Subject: Oxide etcher for our 200 mm lines

We need a plasma etcher that opens contact holes in silicon oxide, one wafer at a time. Our present batch machines no longer give the evenness we need. We expect to take about 100 a year across our sites, at no more than €450,000 each without the RF generator, chiller and pumps, which we supply.

Wafers are 200 mm, 0.725 mm thick and notched. They come in standard 25-slot cassettes with a 6.35 mm pitch. The operator sets a full and an empty cassette side by side at the cleanroom front. We want 25 wafers an hour through 500 nm of oxide, at 400 nm/min or better. We can give up the outer 5 mm of each wafer. The process chamber must reach 0.01 mbar. It needs metered argon, CF4, CHF3, oxygen and purge nitrogen.

The front stands in a wall opening 1,150 mm wide and 1,700 mm high, and the body must pass through it. Accessories can be fitted afterwards. Behind the wall's front face there are 2.2 m to our pipe rack. The floor allows 900 kg.

One technician opens the chamber for cleaning, with no more than 150 N by hand. Opening the chamber or the gas cabinet must cut RF and process gas. If power or compressed air fails, the chamber must stay sealed. We want an emergency stop at the front and one at the rear.

Connections at the rear:
- 208 V three-phase, 30 A
- RF at 400 kHz, up to 2,200 W, 50 ohm
- ISO-K100 and KF40 vacuum flanges
- 1/4 inch face-seal gas fittings
- two coolant loops of 4 l/min on 3/8 inch couplings
- air at 6.2 bar, nitrogen at 2.8 bar, and helium

# The design

**Two cassettes through one wall**

At 25 wafers an hour I have 144 s for each. Etching 500 nm at 400 nm/min takes 75 s, which leaves 69 s for everything that can't overlap the etch. Pumping and venting must therefore happen beside the process. With a single lock, the etched wafer has to leave before the next can come in, and the chamber waits through a vent and a pump-down. I use two locks, so the next wafer already waits under vacuum.

The chamber and each lock want a block about 380 mm across. Three in a row make 1,140 mm and leave 5 mm a side in the opening for frame and panels. A line running front to back fits the width, but delivers the second cassette in the service room. So the path becomes a U: cassette at front left, entrance lock at rear left, chamber at rear right, exit lock in front of it, cassette at front right. The entrance lock and chamber together take 787 mm of width.

A rigid arm reaching 380 mm can't turn in such a lock. Two 130 mm links can: folded, the wrist's pulley sweeps a radius of 158 mm in a room of 169.5 mm. The belts run 30 teeth to 15, which keeps the fork on a straight line. The entrance lock stands 740 mm behind its cassette, beyond the arm. A screw-driven shuttle carries the wafer the first 385 mm to a spindle that turns it past a notch sensor, and the arm does the other 355 mm. Each cassette rides an indexer with 163 mm of travel, where 24 pitches need 152.4 mm.

The gas box is 800 mm long. Behind the body, with its 543 mm inlet box, it would put the fittings about 2.7 m from the wall's face. I lay it under the deck, so that of the process gas system only the inlet box stands out behind.

**A gap that must be both small and large**

I choose parallel plates with a working gap near 10 mm. The fork (2.5 mm), the lift off it (3.5 mm), the wafer and the clamp ring (6.8 mm with its lip) already stack to 13.5 mm, so a fixed gap can't be loaded. The upper electrode travels 48 mm, from a gap of 56 mm to 8 mm. When it is open, a wafer on the raised pins clears the clamp's lip by 6 mm.

Air presses the 280 mm housing down with π/4 × 0.28² × 101,300 = 6.2 kN. An air cylinder at 6.2 bar would need a bore of about 113 mm and would know only its end positions. I use four ball screws of 5 mm lead, outside the housing so that the middle stays free for RF, gas and coolant. One chain and one gearmotor turn all four: 6.2 kN × 5 mm / 2π = 5 N m before friction, against a rated 11 N m. Ball screws run back under load, so the motor has a brake. Shims under the nuts are faced at assembly to set the plates parallel.

**Holding and cooling the wafer**

In vacuum a wafer that merely lies on metal cools badly, so helium goes behind it. At 16 mbar over the 196 mm chuck, it lifts with 48 N. An electrostatic chuck would leave the rim free, but the price aim speaks against the chuck and its supply. The 5 mm rim allowance lets me use an alumina ring on four springs. At a gap of 10 mm each spring of 0.46 N/mm is compressed by 36 mm, so the ring presses with about 66 N. The chuck is domed by 1.3 mm to match the wafer's bow.

Both electrodes are live, in opposite phase, from a transformer with an earthed centre. Each then sees half the voltage to earth. The lower one sits in alumina. Under it, the lifter's cup is roofed by 1.5 mm of PTFE and an earthed steel shield, so that, but for a few small holes, the RF field there lies across PTFE and not across gas that could glow.

Alumina grows less than aluminium: round the 196 mm chuck, over 60 K, the difference is 16 × 10⁻⁶ × 196 × 60 = 0.19 mm. The pilots therefore have 0.25 mm of play. The two coolant loops carry 2.2 kW away with a rise of about 4 K.

**Doors that hold without air**

The inner doors must seal both ways. If the chamber is open for cleaning and a lock is pumped, air pushes the flap off its seat with about 1,010 N at a lever of 49 mm, or about 50 N m. A plain air actuator would let go when its supply fails. Squeezing the seal takes 81 N m. I use toggle-lock actuators that wind the shaft up to 110 N m, then lock and hold up to 380 N m without air. Against the chamber's air the seal keeps 16% of squeeze instead of 20%; its leak rate is to be tested.

The outer gates slide up. A 12° wedge then moves each one 1.7 mm straight onto its seat. The O-ring stands 0.8 mm proud, so it passes the face 0.9 mm clear and is never dragged. With the lock pumped, air holds the gate shut.

**What a hundred a year allows**

Chamber, lid, plinth and locks are 6061, milled from plate or block; chamber, lid and entrance lock are black anodised. At this volume patterns for castings pay back slowly, and porosity would open into the sealing faces. Milling asks for corner radii: 8 mm in the slits, 15 mm in the windows.

The ceramic rings are pressed, shaped before firing, and ground where they seal or locate. The showerhead is silicon, ground and drilled with diamond. Panels and boxes are mostly 304 sheet, laser-cut and folded: 1.5 mm for skins, mostly 2 mm where sheet carries load or is tapped. Long outer edges are broken by 0.4 mm for the hands.

The frame is welded steel tube under a 12 mm deck. Each further millimetre of deck would add 11 kg before openings, so the stiffness goes into 80 mm high top rails. Valves, servos, flow controllers, bearings, seals and switchgear are bought.

**Putting it together**

The frame is welded and coated first. The chamber, with its lower electrode and plinth, goes down on two dowels and is the datum. Then come locks, flaps and arms, shuttle, gates, indexers and the RF match. The lid is hinged on next, and the upper electrode and gap drive are built into it. Bay decks, pump line, gas boxes and electrics follow, then the console, front and side panels. The wall trim is fitted on site.

**Against the brief**

- **Cassettes:** met; two side by side, all 25 slots within the indexers' travel.
- **25 wafers an hour, 400 nm/min:** to be tested. The gap's two strokes take about 9 s of the 69 s; transfers, pumping and gas settling must still be timed against the rest.
- **Outer 5 mm:** met for the clamp's cover, which is 2.5 mm, and about 4 mm with the wafer off centre and every play to one side. How evenly it etches, beside the ring and over the whole wafer, is to be tested; the buyer has yet to name the limit.
- **0.01 mbar:** to be tested. I aim for 0.007 mbar, but the plinth's outlet is only 58 mm wide. The line's conductance with the buyer's pump must be worked out before release.
- **Gases:** met, with five metered lines.
- **Opening:** met, with the monitor arm and the trim off; the body is 1,126 mm wide and 1,686 mm high over its fittings, which leaves only 12 mm a side and 14 mm above.
- **Depth:** met; 1.92 m from the wall's face to the gas caps.
- **Mass:** 771 kg specified. My estimate by pieces is nearer 800 kg, still under 900 kg; to be weighed.
- **Lid force:** to be tested. The gas spring leaves 23 N m to lift and 50 N m to pull down. At the handle's 0.46 m that is about 50 N and 110 N.
- **Loss of power or air:** met by design. Shut flaps stay locked, the gap drive brakes, and a spring shuts the pump valve. If a flap is open, its lock is pumped, and the outside air holds that lock's gate shut.
- **Interlocks:** met for the chamber lid and both gas doors, which are in the chain that releases RF and gas. The inlet box's screwed plates have no switch, so there the brief is missed. Before release each plate needs one, in series with those of the gas doors.
- **Emergency stops:** met, front and rear; either opens the main contactor.
- **Rear connections:** the fittings are met as listed; the coolant flow, and the match at 2,200 W, are to be tested.
- **Price:** not costed; parts and labour at 100 a year must be priced against the €450,000 before release. The single gap motor, the mechanical clamp, arms, gates and flaps that are alike in both locks, and sheet without press tools all serve it.

Some weak spots stay open. The acrylic lock lids dish under the air, and creep may bring their seals' squeeze down to 12% at the corners; if crept lids leak on test, they must be thicker than 25 mm. The gap's sliding seals have only 14%, to keep friction low, so they need a leak and wear test. At the smallest gap the showerhead is about 1.8 mm from the clamp ring with a wafer in place; the tolerances between them must still be added up. The hood over the shuttle lifts off without a switch, and the shuttle's drive can push with 150 N at its peak. Even with the hood on, a hand gets past the cassettes through the open front, where the indexers' drives can push with 400 N. That can hurt a hand, so it can't stay: before release the hood needs a switch in the bay door's guard circuit, which takes the torque from the drives and dumps the air. The front needs a light curtain that stops whatever a hand can reach there, but not the etch. The model doesn't have these changes yet: it still lacks the switches on the inlet box's plates, the hood's switch and the light curtain.

design.py (build123d, millimetres) builds the pieces and their assembly, and ends with product, the parts list, where each made piece names the folder of its shop programs. Its other words: bodies: what moves as one, the first standing still; joins: how the copies of a body hold; joints: a tree, each at 0 in the pose drawn; stops: copies that meet at the end of a range; loops: pins that close a linkage; couples: gears, screws, belts and cables; followers: pushed along until they touch; springs: their two ends; cables: drawn only; order: each copy with the way it comes from, and how far; show: about six seconds of the product at work; yearly: how many are made in a year; spec: the ratings, loads, sizes and flows of such a product; drives: what moves each axis; tools: tool points with their payload; tolerances: datums, sizes and fits that matter, by piece. Part 1 of 11:

FILE: design.py
"""Single-wafer oxide plasma etcher for 200 mm wafers: two indexers, shuttle, notch finder, two load locks and one chamber."""

import math
from contextlib import contextmanager
from dataclasses import dataclass, replace
from functools import cache, partial
from itertools import cycle

from build123d import *


X, Y, Z = Vector(1, 0, 0), Vector(0, 1, 0), Vector(0, 0, 1)
SIDES = (-1, 1)

# Body
HALF_W, DEPTH, HEIGHT = 559, 1372, 1676
SKIN, SHEET = 1.5, 2  # outer panels; sheet that carries or is tapped
EDGE_BREAK, SHORT_EDGE = 0.4, 25  # the chamfer on cut edges that a hand meets; reliefs and vents, which are shorter than this, go without
FRAME_X, FRAME_Y, TUBE, TUBE_WALL = 535, 35, 50, 4
BASE_Y, BASE_Z, FLOOR_T, DECK_T, REAR_T = 8, 35, 6, 12, 8
DECK_Z, BAY_Z, WAFER_Z = 850, 934, 960
FLOOR_Z, UNDER_DECK, REAR_Y = BASE_Z + TUBE + FLOOR_T, DECK_Z - DECK_T, DEPTH - REAR_T

# Stations of the wafer's path
WAFER_D, WAFER_T = 200, 0.725
SEND_X, RECEIVE_X = -235, 152
CASSETTE_Y, SPINDLE_Y, EXIT_Y, CHAMBER_Y = 205, 590, 565, 945
HALF = 190  # half the side of the chamber and of a lock
SLIT_W, SLIT_H, SLIT_Z = 232, 33, 954  # clears slit 200 low, 222 x 32
PLINTH_Z, CHAMBER_Z, LID_Z, LOCK_Z, LOCK_LID_T = 885, 1025, 1115, 992, 25
CHAMBER = Pos(RECEIVE_X, CHAMBER_Y, 0)
LOCKS = {"entrance": Pos(SEND_X, CHAMBER_Y, 0) * Rot(0, 0, -90), "exit": Pos(RECEIVE_X, EXIT_Y, 0)}  # their +y points at the chamber
INDEXERS = {"send": Pos(SEND_X, CASSETTE_Y, 0), "receive": Pos(RECEIVE_X, CASSETTE_Y, 0)}
CORD, GROOVE_W, GROOVE_H = 3.5, 4.8, 2.7  # O-rings, squeezed by 23%

# Materials and finishes
BRUSHED = ("stainless steel 304", "brushed stainless")
STAINLESS = ("stainless steel 304", "stainless")
FRAME_STEEL = ("mild steel S235", "black paint")
CLEAR_ALU = ("aluminium 6061-T6", "aluminium")
BLACK_ALU = ("aluminium 6061-T6", "black anodised")
DARK_SHEET = ("aluminium 5052-H32", "dark grey paint")
BLACK_SHEET = ("aluminium 5052-H32", "black anodised")
CLEAR = ("acrylic", "clear")
SMOKED = ("acrylic", "#3a342c clear")
ALUMINA = ("ceramic Al2O3", "white ceramic")
PEEK = ("PEEK", "#c9b99b plastic")
GRAPHITE = ("graphite", "graphite")
GAS_STEEL = ("stainless steel 316L", "stainless")
BARE_SHEET = ("aluminium 5052-H32", "aluminium")
PTFE = ("PTFE", "white plastic")
POLYIMIDE = ("polyimide", "#8a5a22 plastic")
SHAFT_STEEL = ("stainless steel 17-4PH", "stainless")
WINDING = ("copper winding", "copper")

# Screws: pitch, clearance hole and key by thread; standard, head diameter and height by kind
THREADS = {3: (0.5, 3.4, 2), 4: (0.7, 4.5, 2.5), 5: (0.8, 5.5, 3), 6: (1, 6.6, 4), 8: (1.25, 9, 5)}
STANDARDS = {"Cap": "ISO4762", "Button": "ISO7380", "Flat": "ISO10642", "Set": "ISO4026"}
CAP_HEADS = {3: 5.5, 4: 7, 5: 8.5, 6: 10, 8: 13}
BUTTON_HEAD, BUTTON_HIGH, FLAT_HEAD = 1.9, 0.55, 2.24
WIDE_WASHER, NUT_H = 1.6, 4.7  # a washer under the heads that bear on plastic; a nut M5
PRESS, LIGHT_PRESS = 0.02, 0.01  # a seat in aluminium is so much smaller than its bearing: over 30 across, and under
SLIDE_FIT = 0.01  # a ground shaft that is pushed in by hand is so much smaller than its bearing


# ---------------------------------------------------------------- Sketches and features
# A sketch across X is drawn in (y, z), across Y in (x, z), across Z in (x, y).

def poly(*corners):
    """A closed outline; a third number rounds that corner."""
    runs = []
    for before, corner, after in zip(corners[-1:] + corners[:-1], corners, corners[1:] + corners[:1]):
        p = Vector(*corner[:2])
        if len(corner) < 3 or not corner[2]:
            runs.append([p])
            continue
        a, b = (Vector(*before[:2]) - p).normalized(), (Vector(*after[:2]) - p).normalized()
        half = math.acos(a.dot(b)) / 2
        leg, rise = corner[2] / math.tan(half), corner[2] / math.sin(half) - corner[2]
        runs.append([p + a * leg, p + (a + b).normalized() * rise, p + b * leg])
    edges = []
    for run, following in zip(runs, runs[1:] + runs[:1]):
        if len(run) == 3:
            edges.append(Edge.make_three_point_arc(*run))
        if (following[0] - run[-1]).length > 1e-6:
            edges.append(Edge.make_line(run[-1], following[0]))
    return [Face(Wire(edges))]


def rect(u0, u1, v0, v1, r=0):
    return poly((u0, v0, r), (u1, v0, r), (u1, v1, r), (u0, v1, r))


def oblong(wide, high, r=0, *centres):
    return [face for u, v in centres or [(0, 0)] for face in rect(u - wide / 2, u + wide / 2, v - high / 2, v + high / 2, r)]


def disc(d, *centres):
    return [Face(Wire.make_circle(d / 2, Plane((u, v, 0)))) for u, v in centres or [(0, 0)]]


def hexagon(flats, u=0, v=0):
    return poly(*circle(flats / math.cos(math.pi / 6), 6, 0, u, v))


def less(outer, inner):
    return [Face(outer[0].outer_wire(), [face.outer_wire() for face in inner])]


def ring(outside, bore, *centre):
    return less(disc(outside, *centre), disc(bore, *centre))


def link(d0, d1, apart):
    """The outline round two circles on the u axis."""
    lean = math.acos((d0 - d1) / 2 / apart)
    a, b = (Vector(u + d / 2 * math.cos(lean), d / 2 * math.sin(lean)) for u, d in ((0, d0), (apart, d1)))
    c, e = Vector(b.X, -b.Y), Vector(a.X, -a.Y)
    return [Face(Wire([Edge.make_line(a, b), Edge.make_three_point_arc(b, (apart + d1 / 2, 0), c), Edge.make_line(c, e), Edge.make_three_point_arc(e, (-d0 / 2, 0), a)]))]


def hull(*circles):
    """The outline round circles, each as (diameter, u, v), taken anticlockwise."""
    def rim(d, u, v, turn):
        return Vector(u + d / 2 * math.cos(turn), v + d / 2 * math.sin(turn))

    pairs, edges = list(zip(circles, circles[1:] + circles[:1])), []
    turns = [math.atan2(b[2] - a[2], b[1] - a[1]) - math.acos((a[0] - b[0]) / 2 / math.dist(a[1:], b[1:])) for a, b in pairs]
    for (a, b), start, end in zip(pairs, turns[-1:] + turns[:-1], turns):
        edges += [Edge.make_three_point_arc(rim(*a, start), rim(*a, start + (end - start) % math.tau / 2), rim(*a, end)), Edge.make_line(rim(*a, end), rim(*b, end))]
    return [Face(Wire(edges))]


def circle(d, count, start=0, u=0, v=0):
    """Places on a bolt circle."""
    turns = [math.radians(start + 360 * k / count) for k in range(count)]
    return [(u + d / 2 * math.cos(t), v + d / 2 * math.sin(t)) for t in turns]


def grid(us, vs):
    return [(u, v) for u in us for v in vs]


def square(wide, high=None, u=0, v=0):
    """Places at the corners of a rectangle."""
    return grid((u - wide / 2, u + wide / 2), (v - (high or wide) / 2, v + (high or wide) / 2))


def across(axis, at):
    return Plane.YZ.offset(at) if axis.X else Plane.XZ.offset(-at) if axis.Y else Plane.XY.offset(at)


def pad(axis, start, end, sketch, mode=Mode.ADD):
    """Extrudes a sketch along an axis, from one coordinate to another."""
    extrude([across(axis, min(start, end)) * face for face in sketch], abs(end - start), dir=axis, mode=mode)


def cut(axis, start, end, sketch):
    pad(axis, start, end, sketch, Mode.SUBTRACT)


def lathe(*profile, mode=Mode.ADD):
    """Revolves a closed profile of (diameter, z) about the z axis."""
    revolve(Plane.XZ * poly(*[(p[0] / 2, *p[1:]) for p in profile])[0], Axis.Z, mode=mode)


def bent(t, *line, radius=None):
    """The section of folded sheet: the metal lies left of the line, right if t is negative. The inside radius is one thickness."""
    points, r = [Vector(*p) for p in line], radius or abs(t)
    ways = [(b - a).normalized() for a, b in zip(points, points[1:])]
    near, far = [], []
    for p, a, b in zip(points, ways[:1] + ways, ways + ways[-1:]):
        turn = a.cross(b).Z * t
        q = p + Z.cross(a + b) * (t / (1 + a.dot(b)))
        radii = (0, 0) if abs(turn) < 1e-9 else (r + abs(t), r) if turn > 0 else (r, r + abs(t))
        near.append((p.X, p.Y, radii[0]))
        far.append((q.X, q.Y, radii[1]))
    return poly(*near, *far[::-1])


def pan(t, xs, ys, zs, base, flanges, lips=None):
    """Sheet folded within a box: its base on one side ("-y"), flanges on others ("-x +x"), and lips on these, inward or (negative) outward."""
    box, flanges, lips = dict(x=xs, y=ys, z=zs), flanges.split(), lips or {}
    axes, n = dict(x=X, y=Y, z=Z), base[1]

    def wall(side):
        return (box[side[1]][0], 1) if side[0] == "-" else (box[side[1]][1], -1)

    def span(axis, relief):
        return box[axis][0] + relief * (f"-{axis}" in flanges), box[axis][1] - relief * (f"+{axis}" in flanges)

    floor, up = wall(base)
    rim = sum(box[n]) - floor
    u, v = (a for a in "xyz" if a != n)
    pad(axes[n], floor, floor + up * t, rect(*span(u, 2 * t), *span(v, 2 * t)))
    for side in flanges:
        (face, inward), s, lip = wall(side), side[1], lips.get(side)
        along = u if s == v else v
        line = [(face + inward * 3 * t, floor), (face, floor), (face, rim)]
        if lip:
            level = rim if lip > 0 else rim - up * t
            line[2:] = [(face, level), (face + inward * lip, level)]
        order = 1 if s < n else -1
        pad(axes[along], *span(along, 2 * t), bent(-t * inward * up * order, *[p[::order] for p in line]))
        flat = {along: span(along, t + 0.2), n: (floor + up * 2.5 * t, rim - up * 2.5 * t * bool(lip))}
        pad(axes[s], face, face + inward * t, rect(*[c for a in sorted(flat) for c in flat[a]]))


def cut_edges(part, t, above=-math.inf):
    """The long, straight edges that the laser leaves on sheet of this thickness, above a height."""
    narrow = [face for face in part.faces().filter_by(GeomType.PLANE) if 2 * face.area < t * sum(edge.length for edge in face.edges())]
    return [edge for face in narrow for edge in face.edges().filter_by(GeomType.LINE) if edge.length > SHORT_EDGE and edge.center().Z > above]


def break_edges(sheet, t, size, above=-math.inf):
    """Chamfers them; a size of 0 leaves the piece as it comes from laser and brake."""
    if size:
        chamfer(cut_edges(sheet.part, t, above), size)


def groove(axis, face, depth, wide, high, r, centre=(0, 0)):
    """A groove by the middle line of its O-ring, which lies on the inner wall; depth is the way into the face along the axis."""
    outer, inner = (oblong(wide + more, high + more, r + more / 2, centre) for more in (2 * GROOVE_W - CORD, -CORD))
    cut(axis, face, face + depth * GROOVE_H, less(outer, inner))


def round_groove(face, depth, d, *centre):
    cut(Z, face, face + depth * GROOVE_H, ring(d - CORD + 2 * GROOVE_W, d - CORD, *centre))


def stud(d, pitch, length):
    """The profile of a threaded end under z = 0, with its chamfer and its relief."""
    root = d - 1.5 * pitch
    return [(0, -length), (root, -length), (d, 0.75 * pitch - length), (d, -2 * pitch), (root, -2 * pitch), (root, 0)]


def facing(way, x, y, z, side=None):
    """The place that turns a piece's z to that way, and its x to side."""
    return Plane((x, y, z), x_dir=side or (Y if abs(way.X) > 0.9 else X), z_dir=way).location


def spot(place, x=0, y=0, z=0):
    return (place * Pos(x, y, z)).position


def heading(place, way):
    return spot(place, *way) - place.position


@dataclass(frozen=True)
class Screws:
    """A set of like screws: where their heads bear, the way they point, and the grip before the thread."""
    kind: str
    d: int
    length: float
    way: Vector
    grip: float
    points: tuple

    def at(self, place):
        return replace(self, way=heading(place, self.way), points=tuple(spot(place, *p) for p in self.points))

    def seen_from(self, place):
        return self.at(place.inverse())

    def bore(self, d, start, end):
        extrude([Plane(p + self.way * start, z_dir=self.way) * disc(d)[0] for p in self.points], end - start, dir=self.way, mode=Mode.SUBTRACT)

    @property
    def depth(self):
        return self.length + math.ceil(3 * THREADS[self.d][0])

    @property
    def threads(self):
        return [{"male": False, "d": self.d, "pitch": THREADS[self.d][0], "from": p + self.way * self.grip, "to": p + self.way * self.depth} for p in self.points]


def screws(kind, d, length, way, at, grip, places):
    return Screws(kind, d, length, way, grip, tuple(across(way, at).from_local_coords(p) for p in places))


cap, button, flat, set_screw, thumb = (partial(screws, kind) for kind in (*STANDARDS, "Thumb"))


def drill(*sets, sunk=0):
    """Clearance holes, countersunk for flat heads, and counterbored if the heads are sunk."""
    for s in sets:
        s.bore(THREADS[s.d][1], 0, s.grip)
        if sunk:
            s.bore(CAP_HEADS[s.d] + 1, -sunk, 0)
        if s.kind == "Flat":
            head = FLAT_HEAD * s.d / 2
            add([Solid.make_cone(head, s.d / 2, head - s.d / 2, Plane(p, z_dir=s.way)) for p in s.points], mode=Mode.SUBTRACT)


def tap(*sets):
    for s in sets:
        s.bore(s.d, s.grip, s.length + 1 if s.kind == "Set" else s.depth)


# ---------------------------------------------------------------- The list of pieces
PIECES, MAKERS = {}, {}


def made(name, stuff, **more):
    """Enters the function below as a piece that the shop makes."""
    def enter(maker):
        PIECES[name] = {"folder": name.lower().replace(" ", "_"), "material": stuff[0], "finish": stuff[1], **more}
        MAKERS[name] = cache(maker)
        return maker
    return enter


def bought(name, catalogue, finish=None, grams=None, tapped=(), **more):
    """Enters a function as a bought piece; tapped: the screws that go into it."""
    def enter(maker, *sizes):
        entry = {"bought": catalogue, "finish": finish, "grams": grams, "threads": [t for s in tapped for t in s.threads], **more}
        PIECES[name] = {key: value for key, value in entry.items() if value}
        MAKERS[name] = cache(partial(maker, *sizes))
        return maker
    return enter


def thread(male, d, pitch, start, end):
    return [{"male": male, "d": d, "pitch": pitch, "from": [0, 0, start], "to": [0, 0, end]}]


# ---------------------------------------------------------------- Standard parts
def make_screw(kind, d, length):
    top = {"Cap": d, "Button": BUTTON_HIGH * d}.get(kind, 0)
    head = {"Cap": [(d, 0), (CAP_HEADS[d], 0), (CAP_HEADS[d], top)],
            "Button": [(d, 0), (BUTTON_HEAD * d, 0), (BUTTON_HEAD * d, 0.15 * top), (1.6 * d, 0.6 * top), (0.9 * d, top)],
            "Flat": [(d, (1 - FLAT_HEAD) * d / 2), (FLAT_HEAD * d, 0)], "Set": [(d, 0)]}[kind]
    with BuildPart() as screw:
        lathe((0, -length), (d, -length), *head, (0, top))
        cut(Z, top - 0.4 * d, top, hexagon(d / 2 if kind == "Set" else THREADS[d][2]))
    return screw.part


def make_vented_screw(d, length):
    with BuildPart() as screw:
        add(make_screw("Cap", d, length))
        cut(Z, -length, d, disc(1))
    return screw.part


def make_washer_screw(d, length):
    with BuildPart() as screw:
        add(make_screw("Cap", d, length))
        pad(Z, -WIDE_WASHER, 0, disc(3 * d))
    return screw.part


def washer_screw(name, fixing):
    d, length = fixing.d, fixing.length
    threaded = thread(True, d, THREADS[d][0], min(2 * d + 12 - length, -WIDE_WASHER), -length)
    bought(name, f"cap screw M{d} x {length} with captive wide washer, ISO 10644, stainless", "stainless", threads=threaded)(make_washer_screw, d, length)


def make_shoulder_screw(d, length, shoulder):
    top = shoulder + d - 1
    with BuildPart() as screw:
        lathe((0, -length), (d, -length), (d, 0), (d + 1, 0), (d + 1, shoulder), (d + 5, shoulder), (d + 5, top), (0, top))
        cut(Z, top - d / 2, top, hexagon(THREADS[d][2]))
    return screw.part


def shoulder_screw(name, fixing, shoulder):
    d, length = fixing.d, fixing.length
    bought(name, f"shoulder screw {d + 1} x {shoulder}, thread M{d}, stainless", "stainless", threads=thread(True, d, THREADS[d][0], 0, -length))(make_shoulder_screw, d, length, shoulder)


def make_sleeve(outside, bore, length):
    with BuildPart() as sleeve:
        pad(Z, 0, length, ring(outside, bore) if bore else disc(outside))
    return sleeve.part


def make_o_ring(d, cord=CORD):
    with BuildPart() as seal:
        Torus(d / 2, cord / 2)
    return seal.part


def make_loop_seal(path, cord):
    with BuildPart() as seal:
        sweep(Plane(path @ 0, z_dir=path % 0) * disc(cord)[0], path)
    return seal.part


def o_ring(name, d):
    bought(name, f"ORING {d - CORD:g}x{CORD}", "black rubber", material="rubber FKM")(make_o_ring, d)


def loop_seal(name, outline, cord=CORD):
    path = outline[0].outer_wire()
    bought(name, f"O-ring {round(path.length / math.pi - cord)} x {cord} FKM", "black rubber", material="rubber FKM")(make_loop_seal, path, cord)


def bearing(name, catalogue, bore, race, outside, wide):
    bought(f"{name} inner ring", catalogue, "ground steel")(make_sleeve, race, bore, wide)
    bought(f"{name} outer ring", catalogue, "ground steel")(make_sleeve, outside, race + 0.1, wide)


CYLINDERS = {20: (35.5, 37, 22), 25: (39.5, 39, 26)}  # compact cylinders by bore: side, length less stroke, hole pitch
ROD_D = 10


def cylinder_screws(bore, grip, length):
    return cap(5, length, -Z, grip, grip, square(CYLINDERS[bore][2])[::3])


def make_cylinder_case(bore, stroke):
    side, length, pitch = CYLINDERS[bore]
    with BuildPart() as case:
        pad(Z, -length - stroke, 0, oblong(side, side, 4))
        cut(Z, -stroke - 20, 0, disc(ROD_D + 0.1))
        cut(Z, -14, 0, disc(5, *square(pitch)))
        cut(X, side / 2 - 5, side / 2, disc(5, (0, -6), (0, 6 - length - stroke)))  # air ports
    return case.part


def make_cylinder_rod(inside, outside):
    with BuildPart() as rod:
        pad(Z, -inside, outside, disc(ROD_D))
        cut(Z, outside - 14, outside, disc(6))
    return rod.part


def cylinder(name, bore, stroke, out, reach, fixing):
    """A compact cylinder, its front face on z = 0; the rod is run out by out, and ends at reach."""
    catalogue = f"compact air cylinder {bore} x {stroke}, non-rotating rod, inside thread M6, with reed switches"
    bought(f"{name} case", catalogue, "aluminium", 7 * bore + 3 * stroke, [fixing])(make_cylinder_case, bore, stroke)
    bought(f"{name} rod", catalogue, "chrome", threads=thread(False, 6, 1, reach, reach - 14))(make_cylinder_rod, stroke + 20 - out, reach)


RAIL_W, RAIL_H, CARRIAGE_W, CARRIAGE_L, CARRIAGE_FOOT, CARRIAGE_H, CARRIAGE_HOLES = 15, 10, 32, 58.8, 4, 16, 25  # miniature profile rail 15
CARRIAGE_SCREWS = cap(3, 10, -Z, CARRIAGE_H + 7, 7, square(CARRIAGE_HOLES))
DOWEL_D, DOWEL_L, DOWEL_SEAT, STOP_OFF = 6, 20, 5.98, 12  # dowels locate, carry the side panels and stop the slides


def rail_screws(length):
    count = int(length - 20) // 80
    return cap(3, 10, -Z, 5.5, 5.5, [(0, 80 * k - 40 * count) for k in range(count + 1)])


def rail_section(play):
    side = [(RAIL_W / 2 + play, 0), (RAIL_W / 2 + play, 5.5), (6.3 + play, 7), (RAIL_W / 2 + play, 8.5), (RAIL_W / 2 + play, RAIL_H + play)]
    return poly(*side, *[(-u, v) for u, v in side[::-1]])


def make_rail(length):
    with BuildPart() as rail:
        pad(Y, -length / 2, length / 2, rail_section(0))
        drill(rail_screws(length), sunk=4.5)
    return rail.part


def make_carriage():
    with BuildPart() as carriage:
        pad(Z, CARRIAGE_FOOT, CARRIAGE_H, oblong(CARRIAGE_W, CARRIAGE_L))
        cut(Y, -CARRIAGE_L, CARRIAGE_L, rail_section(0.03))
        cut(Z, CARRIAGE_H - 4, CARRIAGE_H, disc(3, *square(CARRIAGE_HOLES)))
    return carriage.part


PROFILE_RAIL = "profile rail and carriage miniature 15, long, with wipers and grease port, 6.37 kN"
bought("Rail carriage", PROFILE_RAIL, "ground steel", 92, [CARRIAGE_SCREWS])(make_carriage)


def guide(name, length):
    bought(f"{name} rail", PROFILE_RAIL, "ground steel", round(1.06 * length))(make_rail, length)


STEPPER_SCREWS = cap(3, 10, -Z, 6, 6, square(31))
NUT_SCREWS = cap(3, 10, Z, -3.5, 3.5, [(-8, 0), (8, 0)])


def make_stepper(side, length, pitch, shaft):
    with BuildPart() as motor:
        pad(Z, -length, 0, oblong(side, side))
        chamfer(motor.edges().filter_by(Axis.Z), side / 10)
        pad(Z, 0, 2, disc(22))
        cut(Z, -7, 2, disc(shaft + 0.1))
        cut(Z, -4.5, 0, disc(3, *square(pitch)))
    return motor.part


def make_shaft(d, start, end, bore=0):
    with BuildPart() as shaft:
        pad(Z, start, end, ring(d, bore) if bore else disc(d))
    return shaft.part


def make_lead_nut():
    with BuildPart() as nut:
        lathe((8.1, -5), (10.2, -5), (10.2, -3.5), (22, -3.5), (22, 0), (10.2, 0), (10.2, 10), (8.1, 10))
        cut(Z, -3.5, 0, disc(3.5, *circle(16, 4)))
    return nut.part


def screw_drive(name, lead, length):
    catalogue = f"lead screw stepper motor 17 x 48 with encoder, Tr8 x {lead}, {length} long"
    bought(f"{name} motor", catalogue, "black paint", 364, [STEPPER_SCREWS])(make_stepper, 42.3, 48, 31, 8)
    bought(f"{name} lead screw", catalogue, "stainless", length // 3)(make_shaft, 8, -6.8, length)
    bought(f"{name} nut", catalogue, "brass", 14)(make_lead_nut)


LEAF_T, LEAF_W, KNUCKLE_D, KNUCKLES, HINGE_L = 1, 16, 5, 19, 280


def hinge_screws(side, grip=LEAF_T):
    return button(4, 8, -Y, LEAF_T, grip, grid([side * 10], (20, HINGE_L / 2, HINGE_L - 20)))


def make_hinge_leaf(side):
    """A leaf of a piano hinge that lies open on y = 0 with its pin along z; the fixed leaf points to -x and has the pin."""
    step, fixed = HINGE_L / KNUCKLES, side < 0
    with BuildPart() as leaf:
        pad(Z, 0, HINGE_L, rect(side * 2.8, side * LEAF_W, 0, LEAF_T))
        for k in range(not fixed, KNUCKLES, 2):
            pad(Z, k * step + 0.1, (k + 1) * step - 0.1, disc(KNUCKLE_D, (0, KNUCKLE_D / 2)) + rect(side * 0.5, side * 3, 0.1, LEAF_T))
        if fixed:
            pad(Z, 0.1, HINGE_L - 0.1, disc(2.4, (0, KNUCKLE_D / 2)))
        else:
            cut(Z, 0, HINGE_L, disc(2.5, (0, KNUCKLE_D / 2)))
        drill(hinge_screws(side))
    return leaf.part


for leaf_name, leaf_side in zip(("Fixed hinge leaf", "Moving hinge leaf"), SIDES):
    bought(leaf_name, f"piano hinge 32 x 1, {HINGE_L} long, stainless", "stainless", material="stainless steel 304")(make_hinge_leaf, leaf_side)


def make_panel_part(head, high, neck, deep):
    """A button, lamp, socket or holder in a round hole in the face z = 0."""
    with BuildPart() as part:
        lathe((0, -deep), (neck - 1, -deep), (neck + 0.8, -SHEET - 0.1), (neck - 0.2, -SHEET - 0.1), (neck - 0.2, 0), (head, 0), (head, high / 2),
              (0.8 * head, high / 2), (0.8 * head, high, high / 4), (0, high))
    return part.part


def make_panel_insert(wide, high, proud, deep, hollow):
    """An oblong socket, switch or pull that snaps into a cut-out of wide x high in the face z = 0."""
    with BuildPart() as part:
        pad(Z, 0, proud, oblong(wide + 6, high + 6, 2))
        pad(Z, -deep, 0, oblong(wide - 0.2, high - 0.2))
        pad(Z, -SHEET - 2, -SHEET - 0.1, oblong(wide + 0.8, high / 2))
        cut(Z, proud - hollow, proud, oblong(wide - 4, high - 4, 1.5))
    return part.part


PROBE_D, PROBE_L = 8, 30
SENSING_GAP = 0.8  # half of the 1.6 that a home sensor is sure to reach, on steel, stainless and aluminium alike


def make_probe(tip):
    """A switch or sensor in a threaded barrel; it feels at z = 0."""
    with BuildPart() as probe:
        lathe((0, -PROBE_L), (PROBE_D, -PROBE_L), (PROBE_D, -0.5), (tip, -0.5), (tip, 0), (0, 0))
    return probe.part


def probe_holes(*places):
    extrude([place * disc(PROBE_D)[0] for place in places], -PROBE_L, mode=Mode.SUBTRACT)


UNION_GRIP, UNION_L = 12, 28


def make_tube_union(d):
    """Grips a tube that ends at z = 0, and takes a hose at its other end."""
    with BuildPart() as union:
        lathe((d, -UNION_GRIP), (12, -UNION_GRIP), (12, 10), (8, 10), (8, UNION_L), (d - 2, UNION_L), (d - 2, 0), (d, 0))
        pad(Z, -UNION_GRIP, -1, less(hexagon(16), disc(d)))
        pad(Z, 3, 10, less(hexagon(14), disc(d)))
    return union.part


@bought("Thumb screw M4x8", "knurled thumb screw M4 x 8, high head", "stainless", 6, threads=thread(True, 4, 0.7, 0, -8))
def make_thumb_screw():
    with BuildPart() as screw:
        lathe((0, -8), (4, -8), (4, 0), (8, 0), (8, 5), (13, 5, 0.6), (13, 10, 0.6), (0, 10))
        cut(Z, 8.5, 10, oblong(14, 1.2))
    return screw.part


GROMMET_D, GROMMET_RIBS = 44, 45.2  # the hole passes a D-sub plug; over the ribs, which are drawn plain


@bought("Grommet", f"push-in cable grommet for a hole of {GROMMET_D}, ribbed shank, panels 2 to 12, EPDM", "black rubber", 7, material="rubber EPDM")
def make_grommet():
    with BuildPart() as grommet:
        lathe((GROMMET_D - 4, -14, 1), (GROMMET_D - 1, -14), (GROMMET_RIBS, -11), (GROMMET_RIBS, 0), (GROMMET_D + 4, 0), (GROMMET_D + 4, 2), (GROMMET_D - 4, 2, 2))
    return grommet.part


def make_nut(d, flats, high):
    with BuildPart() as nut:
        pad(Z, 0, high, hexagon(flats))
        lathe((d, 0), (flats - 0.2, 0), (1.2 * flats, 0.5), (1.2 * flats, high - 0.5), (flats - 0.2, high), (d, high), mode=Mode.INTERSECT)
    return nut.part


TAPER_D, TAPER_H, TAPER_SHANK = 12, 9, 7.5


@made("Taper guide", STAINLESS)
def make_taper_guide():
    with BuildPart() as pin:  # centres the chamber's lid, and a cassette
        lathe((0, -TAPER_SHANK), (DOWEL_D - 1, -TAPER_SHANK), (DOWEL_D, 0.5 - TAPER_SHANK), (DOWEL_D, 0), (TAPER_D, 0), (TAPER_D, 0.5), (4, TAPER_H), (0, TAPER_H))
    return pin.part


bought("Nut M5", "ISO4032 M5", "stainless")(make_nut, 5, 8, NUT_H)
bought("Home sensor", "inductive sensor M8 x 1, flush, factor 1, 2 mm on all metals, 24 V", "stainless", 15, threads=thread(True, PROBE_D, 1, -PROBE_L, -0.5))(make_probe, 6.5)
# The switches are drawn pressed; free, the ball stands 1.5 proud, so that the lid's has made while the vented lid lies 0.7 up on its seal.
bought("Interlock switch", "ball plunger switch M8 x 1, stroke 1.5, makes after 0.3, 1 NO, 24 V 1 A", "stainless", 15, threads=thread(True, PROBE_D, 1, -PROBE_L, -0.5))(make_probe, 3)
bought("Dowel pin", f"ISO2338 {DOWEL_D}x{DOWEL_L}")(make_sleeve, DOWEL_D, 0, DOWEL_L)


# ---------------------------------------------------------------- Chamber and lower electrode, about the chamber's axis
BORE_D, CHAMBER_FLOOR, FLOOR_HOLE, CHUCK_Z = 320, 907, 200, 940
CHUCK_D, DOME, STEM_D, STEM_Z, SEAT_Z = 196, 1.3, 184, 895, 915  # wafer chuck 200, domed to the bow that the helium gives the clamped wafer
SEAT_D, UPPER_SEAT_D, POCKET_D, POCKET_Z = 222, 238, WAFER_D + 1, 938.5  # recesses in both insulators and the focus ring
LID_SEAL_D, INSULATOR_SEAL_D, ELECTRODE_SEAL_D, CUP_SEAL_D = 338, 238, 203, 150
SQUARE_SEAL = (355, 355, 40)  # round the plenum
PUMP_AT, PUMP_BORE, PUMP_SEAL_D, OUTLET_D = (118, 118), 58, 67, 112  # the plenum's outlet
PINS, PIN_D, PIN_STROKE, PIN_SUNK, SPIDER_Z, CUP_Z = square(90), 3, 25, 1.5, 862, 825  # at rest the tips are 0.95 inside the dome
CUP_FLOOR, BELLOWS_Z, BELLOWS_D, BELLOWS_BORE, ROD_END = CUP_Z + 10, (CUP_Z + 14, SPIDER_Z - 3), 26, 13, 847
WELD_LIP, PIN_CHAMFER = 0.5, 0.4
DUMP_AT = (-145, -50)  # a valve lets the helium into the plenum before the clamp lifts
FEEDS = circle(168, 6, 30)[:3]  # coolant in, helium, coolant out
FEED_D, FEED_L, RF_ROD_D, RF_ROD_L, LOWER_RF = 8, 95, 8, 270, (0, -84)
ENDPOINT_U, ENDPOINT_V = -70, 8  # the endpoint detector, on the right window, looks over the clamp ring into the gap
INSULATOR_D, INSULATOR_SUNK, PILOT_PLAY = 250, 3, 0.25  # chamber, insulator, electrode and focus ring centre each other, with room for 60 K
PIN_BUSH_D, PIN_BUSH_Z, HELIUM_GROOVE = 6, (926, 939), 2.5
CUP_FLANGE_D, CUP_BORE, CUP_VENT, CUP_VENT_R, CUP_VENT_Z = 216, 92, Rot(0, 0, -30), 36, 925
# An earthed shield roofs the lifter's cup, so that the RF lies across solid PTFE and across no gas in which it could glow.
CUP_RECESS, CUP_ROOF, CUP_SHIELD_T, CUP_INSULATOR_T = (106, 106, 8), (105.6, 105.6, 7.8), 1, 1.5
CUP_SHIELD_Z = STEM_Z - CUP_INSULATOR_T - CUP_SHIELD_T
CAN_D, CAN_FLANGE_D, CAN_Z, CAN_WALL = 210, 250, 803, 3
CAN_SCREWS = button(4, 12, Z, DECK_Z - 4, 4, circle(240, 4))
LID_GUIDES, LID_SWITCH = grid([172], (-120, 120)), Pos(165, 174, CHAMBER_Z)  # the shutting lid presses the switch, 385 from its hinge
LID_LEAD_Z = CHAMBER_Z - PROBE_L - 6
SLIT_SEAL = (SLIT_W + 8, SLIT_H + 9, 11)
WINDOW_Z, WINDOW_W, WINDOW_H, WINDOW_SEAL, FRAME_T = 940, 190, 40, (200, 50, 20), 16
QUARTZ_T, WINDOW_LIFT, WINDOW_PANE, MESH_T = 10, 0.1, (212, 60, 20), 1.5  # the seal keeps the glass off the chamber
GAUGE_U = 135  # the gauge port, beside the right window
WINDOWS = [facing(Y, 0, HALF, WINDOW_Z, -X), facing(X, HALF, 0, WINDOW_Z, Y)]
WINDOW_SCREWS = cap(5, 20, -Z, 11, 11, grid((-105, -35, 35, 105), (-37, 37)))
REAR_FRAME_SCREWS = cap(5, 20, -Z, 11, 11, grid([-126], (-30, 30)))
LATCH_XS = (168, 181)  # spare tapped holes, front and rear, where latches and cable clips can go
CHAMBER_SPARES, LID_SPARES = ([cap(4, 5, Y * -side, side * HALF, 0, places) for side in SIDES] for places in (grid((0, *LATCH_XS), [1012]), [(0, 1035), *grid(LATCH_XS, [1068])]))
CHAMBER_SPOTS, LID_SPOTS = ({d: grid((-x, x), [high]), 4: grid([-u for u in LATCH_XS], [low])} for d, x, high, low in ((10, 125, 1012, 1012), (8, 140, 1093, 1068)))  # tooling holes, by diameter
WINDOW_BEZEL_SCREWS = button(3, 5, -Z, FRAME_T + SHEET, SHEET, grid((-92, 0, 92), (-26, 26)))
GAUGE_SCREWS = button(4, 12, -Z, FRAME_T + 5, 5, [(GAUGE_U - 9, -14), (GAUGE_U + 9, 14)])
PLINTH_SCREWS = cap(8, 40, Z, DECK_Z + 9, 26, square(354))
CHAMBER_SCREWS = cap(8, 30, Z, UNDER_DECK, DECK_T, [(-150, -179), (150, -179), (-150, 179), (179, -20)])
DECK_DOWELS, PLINTH_DOWELS = [(-180, -100), (180, -100)], [(-183, 166), (183, -166)]
DOWEL_SLOT = (9, DOWEL_D + 0.02, 2.6)
CUP_SCREWS = cap(6, 90, Z, CUP_Z - WIDE_WASHER, 75 + WIDE_WASHER, circle(168, 6))
LIFTER = Pos(0, 0, CUP_Z)
LIFTER_SCREWS = cylinder_screws(20, 5, 12)
SPIDER_T = 5
SPIDER_SCREW = flat(3, 10, -Z, SPIDER_Z + SPIDER_T, SPIDER_T, [(0, 0)])
BELLOWS_SCREWS = cap(3, 10, -Z, BELLOWS_Z[0], BELLOWS_Z[0] - CUP_FLOOR, circle(80, 4))
ENDPOINT_SCREWS = button(4, 12, -Z, FRAME_T + 4, 4, grid([ENDPOINT_U], (-38, 38)))
OUTLET_SCREWS = button(6, 12, Z, DECK_Z - 6, 6, square(44, 86, *PUMP_AT))
bought("Feed union", f"push-in union with collet and O-ring, tube {FEED_D} to hose, releasable, PVDF", "white plastic", 12)(make_tube_union, FEED_D)
washer_screw("Cup screw", CUP_SCREWS)
cylinder("Pin cylinder", 20, PIN_STROKE, 0, ROD_END - CUP_Z, LIFTER_SCREWS)
for seal_name, seal_d in (("Lid seal", LID_SEAL_D), ("Insulator seal", INSULATOR_SEAL_D), ("Electrode seal", ELECTRODE_SEAL_D),
                          ("Cup seal", CUP_SEAL_D), ("Flange seal", PUMP_SEAL_D)):
    o_ring(seal_name, seal_d)
loop_seal("Square seal", oblong(*SQUARE_SEAL))
loop_seal("Slit seal", oblong(*SLIT_SEAL))
loop_seal("Window seal", oblong(*WINDOW_SEAL))


def slit(axis, start, end):
    cut(axis, start, end, oblong(SLIT_W, SLIT_H, 8, (0, SLIT_Z)))


def hole_and_slot(first, second):
    """For two dowels: the hole locates, and the slot, which points at it, takes up the scatter of their distance."""
    turn = math.degrees(math.atan2(second[1] - first[1], second[0] - first[0]))
    return disc(DOWEL_D, first) + [Pos(*second) * Rot(0, 0, turn) * face for face in oblong(*DOWEL_SLOT)]


@made("Plinth", CLEAR_ALU)
def make_plinth():
    with BuildPart() as plinth:
        pad(Z, DECK_Z, PLINTH_Z, less(oblong(2 * HALF, 2 * HALF, 3), disc(230)))
        cut(Z, DECK_Z + 12, PLINTH_Z, less(oblong(338, 338, 52), disc(254)))  # pumping plenum
        cut(Z, DECK_Z, DECK_Z + 12, disc(PUMP_BORE, PUMP_AT) + disc(12, DUMP_AT))
        groove(Z, PLINTH_Z, -1, *SQUARE_SEAL)
        round_groove(PLINTH_Z, -1, INSULATOR_SEAL_D)
        cut(Z, DECK_Z, DECK_Z + DOWEL_L - DECK_T + 2, hole_and_slot(*DECK_DOWELS))
        cut(Z, PLINTH_Z - DOWEL_L / 2 - 2, PLINTH_Z, disc(DOWEL_SEAT, *PLINTH_DOWELS))
        drill(PLINTH_SCREWS, sunk=9)
        tap(CHAMBER_SCREWS, OUTLET_SCREWS, CAN_SCREWS)
    return plinth.part


def tooling_holes(spots):
    for side, (d, places) in grid(SIDES, spots.items()):
        cut(Y, side * HALF, side * (HALF - 1.25 * d), disc(d, *places))


@made("Chamber", BLACK_ALU, threads=[t for spare in CHAMBER_SPARES for t in spare.threads])
def make_chamber():
    with BuildPart() as chamber:
        pad(Z, PLINTH_Z, CHAMBER_Z, oblong(2 * HALF, 2 * HALF, 3))
        cut(Z, CHAMBER_FLOOR + INSULATOR_SUNK, CHAMBER_Z, disc(BORE_D))
        cut(Z, CHAMBER_FLOOR, CHAMBER_Z, disc(INSULATOR_D + PILOT_PLAY))
        cut(Z, PLINTH_Z, CHAMBER_FLOOR, disc(FLOOR_HOLE) + disc(25, *circle(288, 12, 15)))
        slit(X, -HALF, 0)
        slit(Y, -HALF, 0)
        for axis in (X, Y):
            cut(axis, 0, HALF, oblong(WINDOW_W, WINDOW_H, 15, (0, WINDOW_Z)))
            groove(axis, HALF, -1, *WINDOW_SEAL, (0, WINDOW_Z))
        cut(X, 60, HALF, disc(10, (GAUGE_U, WINDOW_Z)))
        cut(Z, PLINTH_Z, PLINTH_Z + DOWEL_L / 2 + 2, hole_and_slot(*PLINTH_DOWELS))
        cut(Z, CHAMBER_Z - TAPER_SHANK - 3, CHAMBER_Z, disc(DOWEL_SEAT, *LID_GUIDES))
        extrude(LID_SWITCH * disc(PROBE_D)[0], LID_LEAD_Z - 4 - CHAMBER_Z, mode=Mode.SUBTRACT)
        cut(Y, LID_SWITCH.position.Y, HALF, disc(5, (LID_SWITCH.position.X, LID_LEAD_Z)))
        round_groove(CHAMBER_Z, -1, LID_SEAL_D)
        round_groove(CHAMBER_FLOOR, -1, INSULATOR_SEAL_D)
        tap(PLINTH_SCREWS, *[WINDOW_SCREWS.at(w) for w in WINDOWS], *[DOCK_SCREWS[lock].at(LOCKS[lock]).seen_from(CHAMBER) for lock in LOCKS])
        tap(REAR_FRAME_SCREWS.at(WINDOWS[0]), *CHAMBER_SPARES)
        tooling_holes(CHAMBER_SPOTS)
    return chamber.part


def window_frame():
    pad(Z, 0, FRAME_T, less(oblong(300, 92, 3), oblong(WINDOW_W, WINDOW_H, 15)))
    cut(Z, 0, QUARTZ_T + WINDOW_LIFT + MESH_T, oblong(213, 61, 20))
    drill(WINDOW_SCREWS, sunk=5)


@made("Rear window frame", BLACK_ALU)
def make_rear_window_frame():
    with BuildPart() as frame:
        window_frame()
        drill(REAR_FRAME_SCREWS, sunk=5)
        tap(WINDOW_BEZEL_SCREWS)
    return frame.part


@made("Window bezel", BLACK_SHEET)
def make_window_bezel():
    with BuildPart() as bezel:
        pad(Z, FRAME_T, FRAME_T + SHEET, less(oblong(216, 63, 6), oblong(WINDOW_W - 4, WINDOW_H - 4, 8)))
        drill(WINDOW_BEZEL_SCREWS)
    return bezel.part


@made("Side window frame", BLACK_ALU)
def make_side_window_frame():
    with BuildPart() as frame:
        window_frame()
        cut(Z, 0, FRAME_T, disc(10, (GAUGE_U, 0)))
        round_groove(0, 1, 18, (GAUGE_U, 0))
        round_groove(FRAME_T, -1, 18, (GAUGE_U, 0))
        tap(GAUGE_SCREWS, ENDPOINT_SCREWS)
    return frame.part


o_ring("Gauge port seal", 18)


@made("Chamber window", ("quartz glass", "clear"))
def make_chamber_window():
    with BuildPart() as window:
        pad(Z, 0, QUARTZ_T, oblong(*WINDOW_PANE))
    return window.part


@bought("Window screen", "shielding window 212 x 60 x 1.5, polycarbonate that blocks UV, with stainless mesh", "clear", 25, material="PC")
def make_window_screen():
    with BuildPart() as screen:  # its mesh lies on the frame's bare seat
        pad(Z, 0, MESH_T, oblong(*WINDOW_PANE))
    return screen.part


@bought("Endpoint detector", "endpoint detector, two photodiodes behind filters of 520 and 440 nm, 24 V", "black anodised", 220)
def make_endpoint_detector():
    with BuildPart() as detector:
        pad(Z, FRAME_T, FRAME_T + 4, oblong(44, 88, 3, (ENDPOINT_U, 0)))
        pad(Z, FRAME_T + 4, FRAME_T + 32, oblong(44, 58, 3, (ENDPOINT_U, 0)))
        cut(Z, FRAME_T, FRAME_T + 6, disc(14, *grid((ENDPOINT_U - 9, ENDPOINT_U + 9), [ENDPOINT_V])))
        drill(ENDPOINT_SCREWS)
    return detector.part


@made("Lower insulator", ALUMINA)
def make_lower_insulator():
    with BuildPart() as insulator:
        lathe((STEM_D + PILOT_PLAY, CHAMBER_FLOOR), (INSULATOR_D, CHAMBER_FLOOR), (INSULATOR_D, 934), (SEAT_D, 934), (SEAT_D, SEAT_Z), (STEM_D + PILOT_PLAY, SEAT_Z))
    return insulator.part


def domed_body():
    with BuildSketch(Plane.XZ) as section:
        with BuildLine():
            edge = Polyline((0, CHUCK_Z), (0, STEM_Z + 5), (STEM_D / 2, STEM_Z + 5), (STEM_D / 2, SEAT_Z), (110, SEAT_Z), (110, 933.5), (CHUCK_D / 2, 933.5), (CHUCK_D / 2, CHUCK_Z - DOME))
            TangentArc(edge @ 0, edge @ 1, tangent=(1, 0))
        make_face()
    return revolve(section.sketch, Axis.Z)


@made("Lower electrode", CLEAR_ALU)
def make_lower_electrode():
    with BuildPart() as electrode:
        domed_body()
        cut(Z, STEM_Z + 5, SEAT_Z, ring(152, 140))  # coolant channel
        for u, v in FEEDS[::2]:
            cut(Z, STEM_Z + 5, SEAT_Z, [Rot(0, 0, math.degrees(math.atan2(v, u))) * oblong(18, 8, 4, (79, 0))[0]])
        cut(Z, STEM_Z + 5, STEM_Z + 19, disc(6, LOWER_RF))
        cut(Z, STEM_Z, CHUCK_Z, disc(PIN_D + 0.5, *PINS) + disc(4, FEEDS[1]))
        cut(Z, PIN_BUSH_Z[0], CHUCK_Z, disc(PIN_BUSH_D, *PINS))
        spread = 2 * FEEDS[1][1]
        for way in (ring(spread + HELIUM_GROOVE, spread - HELIUM_GROOVE), oblong(spread, HELIUM_GROOVE), oblong(HELIUM_GROOVE, spread)):
            cut(Z, POCKET_Z, CHUCK_Z, way)  # the helium's grooves
        cut(Z, STEM_Z, CUP_VENT_Z + 4, [CUP_VENT * disc(8, (CUP_VENT_R, 0))[0]])  # the chamber pumps the lifter's cup through these two holes
        extrude(CUP_VENT * facing(X, CUP_VENT_R, 0, CUP_VENT_Z) * disc(6)[0], SEAT_D / 2, mode=Mode.SUBTRACT)
        round_groove(SEAT_Z, 1, ELECTRODE_SEAL_D)
        tap(CUP_SCREWS)
    return electrode.part


@made("Electrode cover", CLEAR_ALU)
def make_electrode_cover():
    with BuildPart() as cover:  # brazed over the coolant channel
        pad(Z, STEM_Z, STEM_Z + 5, less(disc(STEM_D), disc(PIN_D + 0.5, *PINS) + disc(FEED_D + 0.1, *FEEDS) + disc(6.6, LOWER_RF)))
        cut(Z, STEM_Z, STEM_Z + 5, [CUP_VENT * disc(5, (CUP_VENT_R, 0))[0]])
        drill(CUP_SCREWS)
    return cover.part


@made("Lifter cup", PEEK)
def make_lifter_cup():
    with BuildPart() as cup:  # draws the electrode onto its insulator, and comes out downward through the deck
        lathe((ROD_D + 1, CUP_Z), (198, CUP_Z), (198, 873), (CUP_FLANGE_D, 873), (CUP_FLANGE_D, PLINTH_Z), (198, PLINTH_Z), (198, STEM_Z), (CUP_BORE, STEM_Z), (CUP_BORE, CUP_FLOOR), (ROD_D + 1, CUP_FLOOR))
        cut(Z, SPIDER_Z - 2, STEM_Z, [Rot(0, 0, turn) * oblong(141, 14, 7)[0] for turn in (45, 135)])
        cut(Z, CUP_SHIELD_Z, STEM_Z, oblong(*CUP_RECESS))
        cut(Z, CUP_Z, STEM_Z, disc(FEED_D + 0.5, *FEEDS, LOWER_RF))
        round_groove(STEM_Z, -1, CUP_SEAL_D)
        drill(CUP_SCREWS)
        drill(LIFTER_SCREWS.at(LIFTER), sunk=5)
        tap(BELLOWS_SCREWS)
    return cup.part


@made("Cup shield", GAS_STEEL)
def make_cup_shield():
    with BuildPart() as shield:
        pad(Z, CUP_SHIELD_Z, CUP_SHIELD_Z + CUP_SHIELD_T, less(oblong(*CUP_ROOF), disc(PIN_D + 2, *PINS)))
        cut(Z, CUP_SHIELD_Z, STEM_Z, [CUP_VENT * hole for hole in disc(1.5, (CUP_VENT_R, 0), *circle(6, 6, 0, CUP_VENT_R))])  # pass the gas, and keep the field out
    return shield.part


@made("Cup insulator", PTFE)
def make_cup_insulator():
    with BuildPart() as insulator:
        pad(Z, STEM_Z - CUP_INSULATOR_T, STEM_Z, less(oblong(*CUP_ROOF), disc(PIN_D + 1, *PINS)))
        cut(Z, CUP_SHIELD_Z, STEM_Z, [CUP_VENT * disc(8, (CUP_VENT_R, 0))[0]])
    return insulator.part


@made("Feed tube", CLEAR_ALU)
def make_feed_tube():
    with BuildPart() as feed:  # brazed into an electrode's cover
        pad(Z, 0, FEED_L, ring(FEED_D, FEED_D - 2))
    return feed.part

@made("Bellows flange", GAS_STEEL)
def make_bellows_flange():
    with BuildPart() as flange:
        pad(Z, CUP_FLOOR, BELLOWS_Z[0], ring(88, BELLOWS_BORE))
        cut(Z, CUP_FLOOR, BELLOWS_Z[0] - WELD_LIP, disc(BELLOWS_BORE + 6))  # leaves a lip, to which the first diaphragm is welded edge to edge
        round_groove(CUP_FLOOR, 1, PUMP_SEAL_D)  # outside the heads of the cylinder's screws
        drill(BELLOWS_SCREWS)
    return flange.part


@made("Pin bellows", GAS_STEEL)
def make_pin_bellows():
    with BuildPart() as bellows:  # edge-welded
        pad(Z, 0, BELLOWS_Z[1] - BELLOWS_Z[0], ring(BELLOWS_D, BELLOWS_BORE))
    return bellows.part


@made("Bellows cap", GAS_STEEL, threads=thread(True, 6, 1, -2, -10))
def make_bellows_cap():
    under, top = BELLOWS_Z[1] - ROD_END, SPIDER_Z - ROD_END
    with BuildPart() as lid:
        lathe(*stud(6, 1, 10), (ROD_D, 0), (ROD_D, under), (BELLOWS_D, under), (BELLOWS_D, top), (0, top))
        tap(SPIDER_SCREW.seen_from(Pos(0, 0, ROD_END)))
    return lid.part


@made("Pin spider", STAINLESS)
def make_pin_spider():
    with BuildPart() as spider:
        pad(Z, SPIDER_Z, SPIDER_Z + SPIDER_T, [Rot(0, 0, turn) * oblong(136, 9, 4.5)[0] for turn in (45, 135)] + disc(28))
        cut(Z, SPIDER_Z, SPIDER_Z + SPIDER_T, disc(PIN_D + 0.1, *PINS))
        drill(SPIDER_SCREW)
    return spider.part


@made("Lift pin", ALUMINA)
def make_lift_pin():
    with BuildPart() as pin:  # insulates the lifter from the electrode
        pad(Z, 0, CHUCK_Z - PIN_SUNK - SPIDER_Z, disc(PIN_D))
        chamfer(pin.edges().filter_by(GeomType.CIRCLE), PIN_CHAMFER)
    return pin.part


@made("Pin bush", POLYIMIDE)
def make_pin_bush():
    (foot, top), outside = PIN_BUSH_Z, PIN_BUSH_D + 0.04
    with BuildPart() as bush:  # guides a lift pin, and lets under 2 sccm of the helium past it
        lathe((PIN_D + 0.1, foot), (outside - 1, foot), (outside, foot + 0.5), (outside, top), (PIN_D + 0.1, top))
    return bush.part


@made("Focus ring", ALUMINA)
def make_focus_ring():
    with BuildPart() as focus:  # wafer pocket 201
        lathe((CHUCK_D + PILOT_PLAY, 934), (234, 934), (234, CHUCK_Z + 0.75), (POCKET_D + 1.5, CHUCK_Z + 0.75), (POCKET_D, CHUCK_Z), (POCKET_D, POCKET_Z), (CHUCK_D + PILOT_PLAY, POCKET_Z))
    return focus.part


@bought("Wafer", "silicon wafer 200 x 0.725", "#59607a chrome", 53, material="crystal silicon", prop=True)
def make_wafer():
    with BuildPart() as wafer:
        pad(Z, 0, WAFER_T, disc(WAFER_D))
        cut(Z, 0, WAFER_T, poly((0, WAFER_D / 2 - 1), (2, WAFER_D / 2 + 1), (-2, WAFER_D / 2 + 1)))
    return wafer.part


# ---------------------------------------------------------------- Lid, upper electrode and gap drive, about the chamber's axis
GAP, GAP_STROKE = 56, 48
HEAD_Z = CHUCK_Z + GAP
COOLER_Z, UPPER_SEAT_Z, HOUSING_Z = HEAD_Z + 20, HEAD_Z + 40, HEAD_Z + 50
HOUSING_D, GAP_PLATE_Z, GAP_PLATE_T, GAP_BORE = 280, 1215, 25, 130
GAP_TOP = GAP_PLATE_Z + GAP_PLATE_T
SLIDING_SEALS, SLIDING_SEAL_D, SLIDING_GROOVE_D, SLIDING_GROOVE_W = (1056, 1086), HOUSING_D + 2.5, HOUSING_D + 5.8, 4.7  # squeezed by 14%, as they slide
LID_BORE, GUIDE_RINGS, GUIDE_RING_D, GUIDE_RING_W = HOUSING_D + 1, (1066, 1099), HOUSING_D + 5, 9.7  # the rings keep the housing 0.6 off the bore
GUIDE_GROOVE_W = GUIDE_RING_W + 0.2
HOUSING_PILOTS, PILOT_H, COLLAR_Z = (196, 246), 3, COOLER_Z - 10.5  # into the upper insulator and the gap plate
CLAMP_Z, CLAMP_T, CLAMP_PINS, CLAMP_STROKE, SPRING_L = 972, 5, circle(258, 4, 45), 19, 44
CLAMP_LIP = 1.8  # reaches into the focus ring's pocket, and bends the wafer's rim onto the dome with 72 N
JACK_PITCH, JACK_SHIM_T, SHOE_TRAVEL = 290.5, 10, 16  # four spans and 19 teeth make 202 pitches of 6.35; the shoe takes up 3 more
JACKS, SPROCKET_Z, SPROCKET_D = [(u * JACK_PITCH / 2, v * JACK_PITCH / 2) for u, v in ((1, -1), (1, 1), (-1, 1), (-1, -1))], 1193, 40
BALL_NUT_Z = LID_Z + JACK_SHIM_T
JACK_SEAT, JACK_FLAT = 32 - PRESS, 5  # the bearing's seat; from the screw's axis to the flat under the sprocket
KEEPERS = [Pos(*p, GAP_PLATE_Z) * Rot(0, 0, 45 + 90 * k) for k, p in enumerate(JACKS)]
KEEPER_SCREWS = button(6, 12, Z, 0, 0, circle(41, 2))  # their heads keep a jack's bearing against its shoulder
UPPER_FEEDS = [(-50, 0), (50, 0)]  # coolant in and out
GAS_BREAK, GAS_BREAK_L = Pos(0, 0, HOUSING_Z + 7), 98
UPPER_RF, UPPER_COIL, MATCH_JACK, GAS_ENTRY = (0, 28), (110, 45), (50, -60), (140, 1290)
# The gap ends on metal both ways: going down, the housing's collar lands on the lid, with the showerhead 2.25 clear of the clamp ring; going up, the plate meets the heads of two rods.
LANDING_D, LANDING_Z, LANDING_T, GAP_OVERRUN = 294, LID_Z + GAP_STROKE, 12, 1
LIMIT_AT = (-150, -60)  # the rod whose head the gap's two limit sensors feel
LIMIT_RODS, LIMIT_ROD_D, LIMIT_HEAD_D, LIMIT_HEAD_Z, LIMIT_STUD = [LIMIT_AT, (60, 150)], 16, 24, (GAP_TOP + GAP_OVERRUN, GAP_TOP + 15), (12, 1.75, 24)  # each stands between two jacks
LIMITS = [facing(-X, LIMIT_AT[0] + LIMIT_HEAD_D / 2 + SENSING_GAP, LIMIT_AT[1], z) for z in (GAP_TOP + 8, LIMIT_HEAD_Z[1] + GAP_STROKE - GAP_OVERRUN)]
LIMIT_SCREWS = cap(4, 16, -Z, GAP_TOP + 8, 8, grid([LIMIT_AT[0] + 22], (LIMIT_AT[1] - 14, LIMIT_AT[1] + 14)))
SHOE_SCREWS = cap(5, 35, Z, SPROCKET_Z - 4, GAP_PLATE_Z - SPROCKET_Z + 4, grid((-75, 75), [-152]))
COVER_SWITCHES = [facing(X * side, side * (HALF - SHEET), 38, LID_Z - 8) for side in SIDES]  # their balls bear on the gap shield and the gap cover
COVER_LEADS, VENT_AT = [spot(switch, z=-PROBE_L - 4) for switch in COVER_SWITCHES], (-112, 139)
VENT_SCREWS = button(4, 12, -Z, 0, SHEET, square(50)[::3])
PIVOT_X, PIVOT_Z, LID_SWING, LUG_T, TOWER_T = -220, 1105, 65, 20, 12
HINGE_PIN_D, HINGE_FLOAT = 12, 0.7  # slots in the lugs let the lid lie level on its seal until the vacuum draws it down
# The gas spring, at the rear, lifts the rear lug to the end of its slot and loads the front one with 420 N; disc springs hold that up with 580 N, and give way to the vacuum.
HINGE_PAD_T, HINGE_SPRING_L, HINGE_BORE, HINGE_PLUG = 3, 10.6, 14.5, (16, 1.5, 10)
HINGE_PAD_Z = PIVOT_Z + HINGE_PIN_D / 2
HINGE_PLUG_Z, LUG_TOP = HINGE_PAD_Z + HINGE_PAD_T + HINGE_SPRING_L, PIVOT_Z + 30
# A plunger in the front lug rides on the tower, and drops into its hole when the lid is fully open.
PLUNGER_AT, PLUNGER_HOLE = (circle(64, 1, -150 + swing, PIVOT_X, PIVOT_Z)[0] for swing in (0, LID_SWING))
LUG_PLAY = 0.5
# The lid weighs 142 N m shut and 26 open; the gas spring gives 119 and 76, and is at its full length then. That leaves 50 N to lift, and 100 N to pull down.
STRUT_X, STRUT_Y, STRUT_TOP, STRUT_FOOT = -125, 223, 1070, 739
COVER_Z, COVER_TOP, COVER_SEAM = 1100, 1505, -58
COLLAR_SCREWS = cap(4, 16, Z, COOLER_Z - 6, 6, circle(225, 6, 30))
SHIELD_RING_SCREWS = cap(3, 12, Z, COLLAR_Z - 4.5, 4.5, circle(227, 3))
RETAINER_SCREWS = cap(6, 30, -Z, HOUSING_Z + 24 + WIDE_WASHER, 17 + WIDE_WASHER, circle(150, 6, 30))
HOUSING_SCREWS = cap(6, 30, -Z, GAP_TOP - 7, 18, circle(260, 6))
CLAMP_SCREWS = cap(3, 12, Z, CLAMP_Z + CLAMP_T / 2, CLAMP_T / 2, CLAMP_PINS)
JACK_SCREWS = cap(5, 35, -Z, BALL_NUT_Z + 10, 10 + JACK_SHIM_T, circle(38, 4, 45))
STAND_SCREWS = cap(5, 60, -Z, GAP_TOP + 48, 48, square(47, 47, *JACKS[0]))
LUG_SCREWS = cap(8, 30, X, -HALF - 16, 16, [(0, 1053), (0, 1071)])
LUGS = [Pos(0, side * (HALF - LUG_T / 2 - LUG_PLAY), 0) for side in SIDES]
TOWERS = [Pos(0, side * (HALF + TOWER_T / 2), 0) for side in SIDES]
TOWER_HOLES, TOWER_SUNK = [(-240, 973), (-210, 973), (-225, 958)], 1.5
TOWER_SCREWS = [cap(6, 30, Y * -side, side * (HALF + TOWER_T - TOWER_SUNK), TOWER_T - TOWER_SUNK, TOWER_HOLES) for side in SIDES]
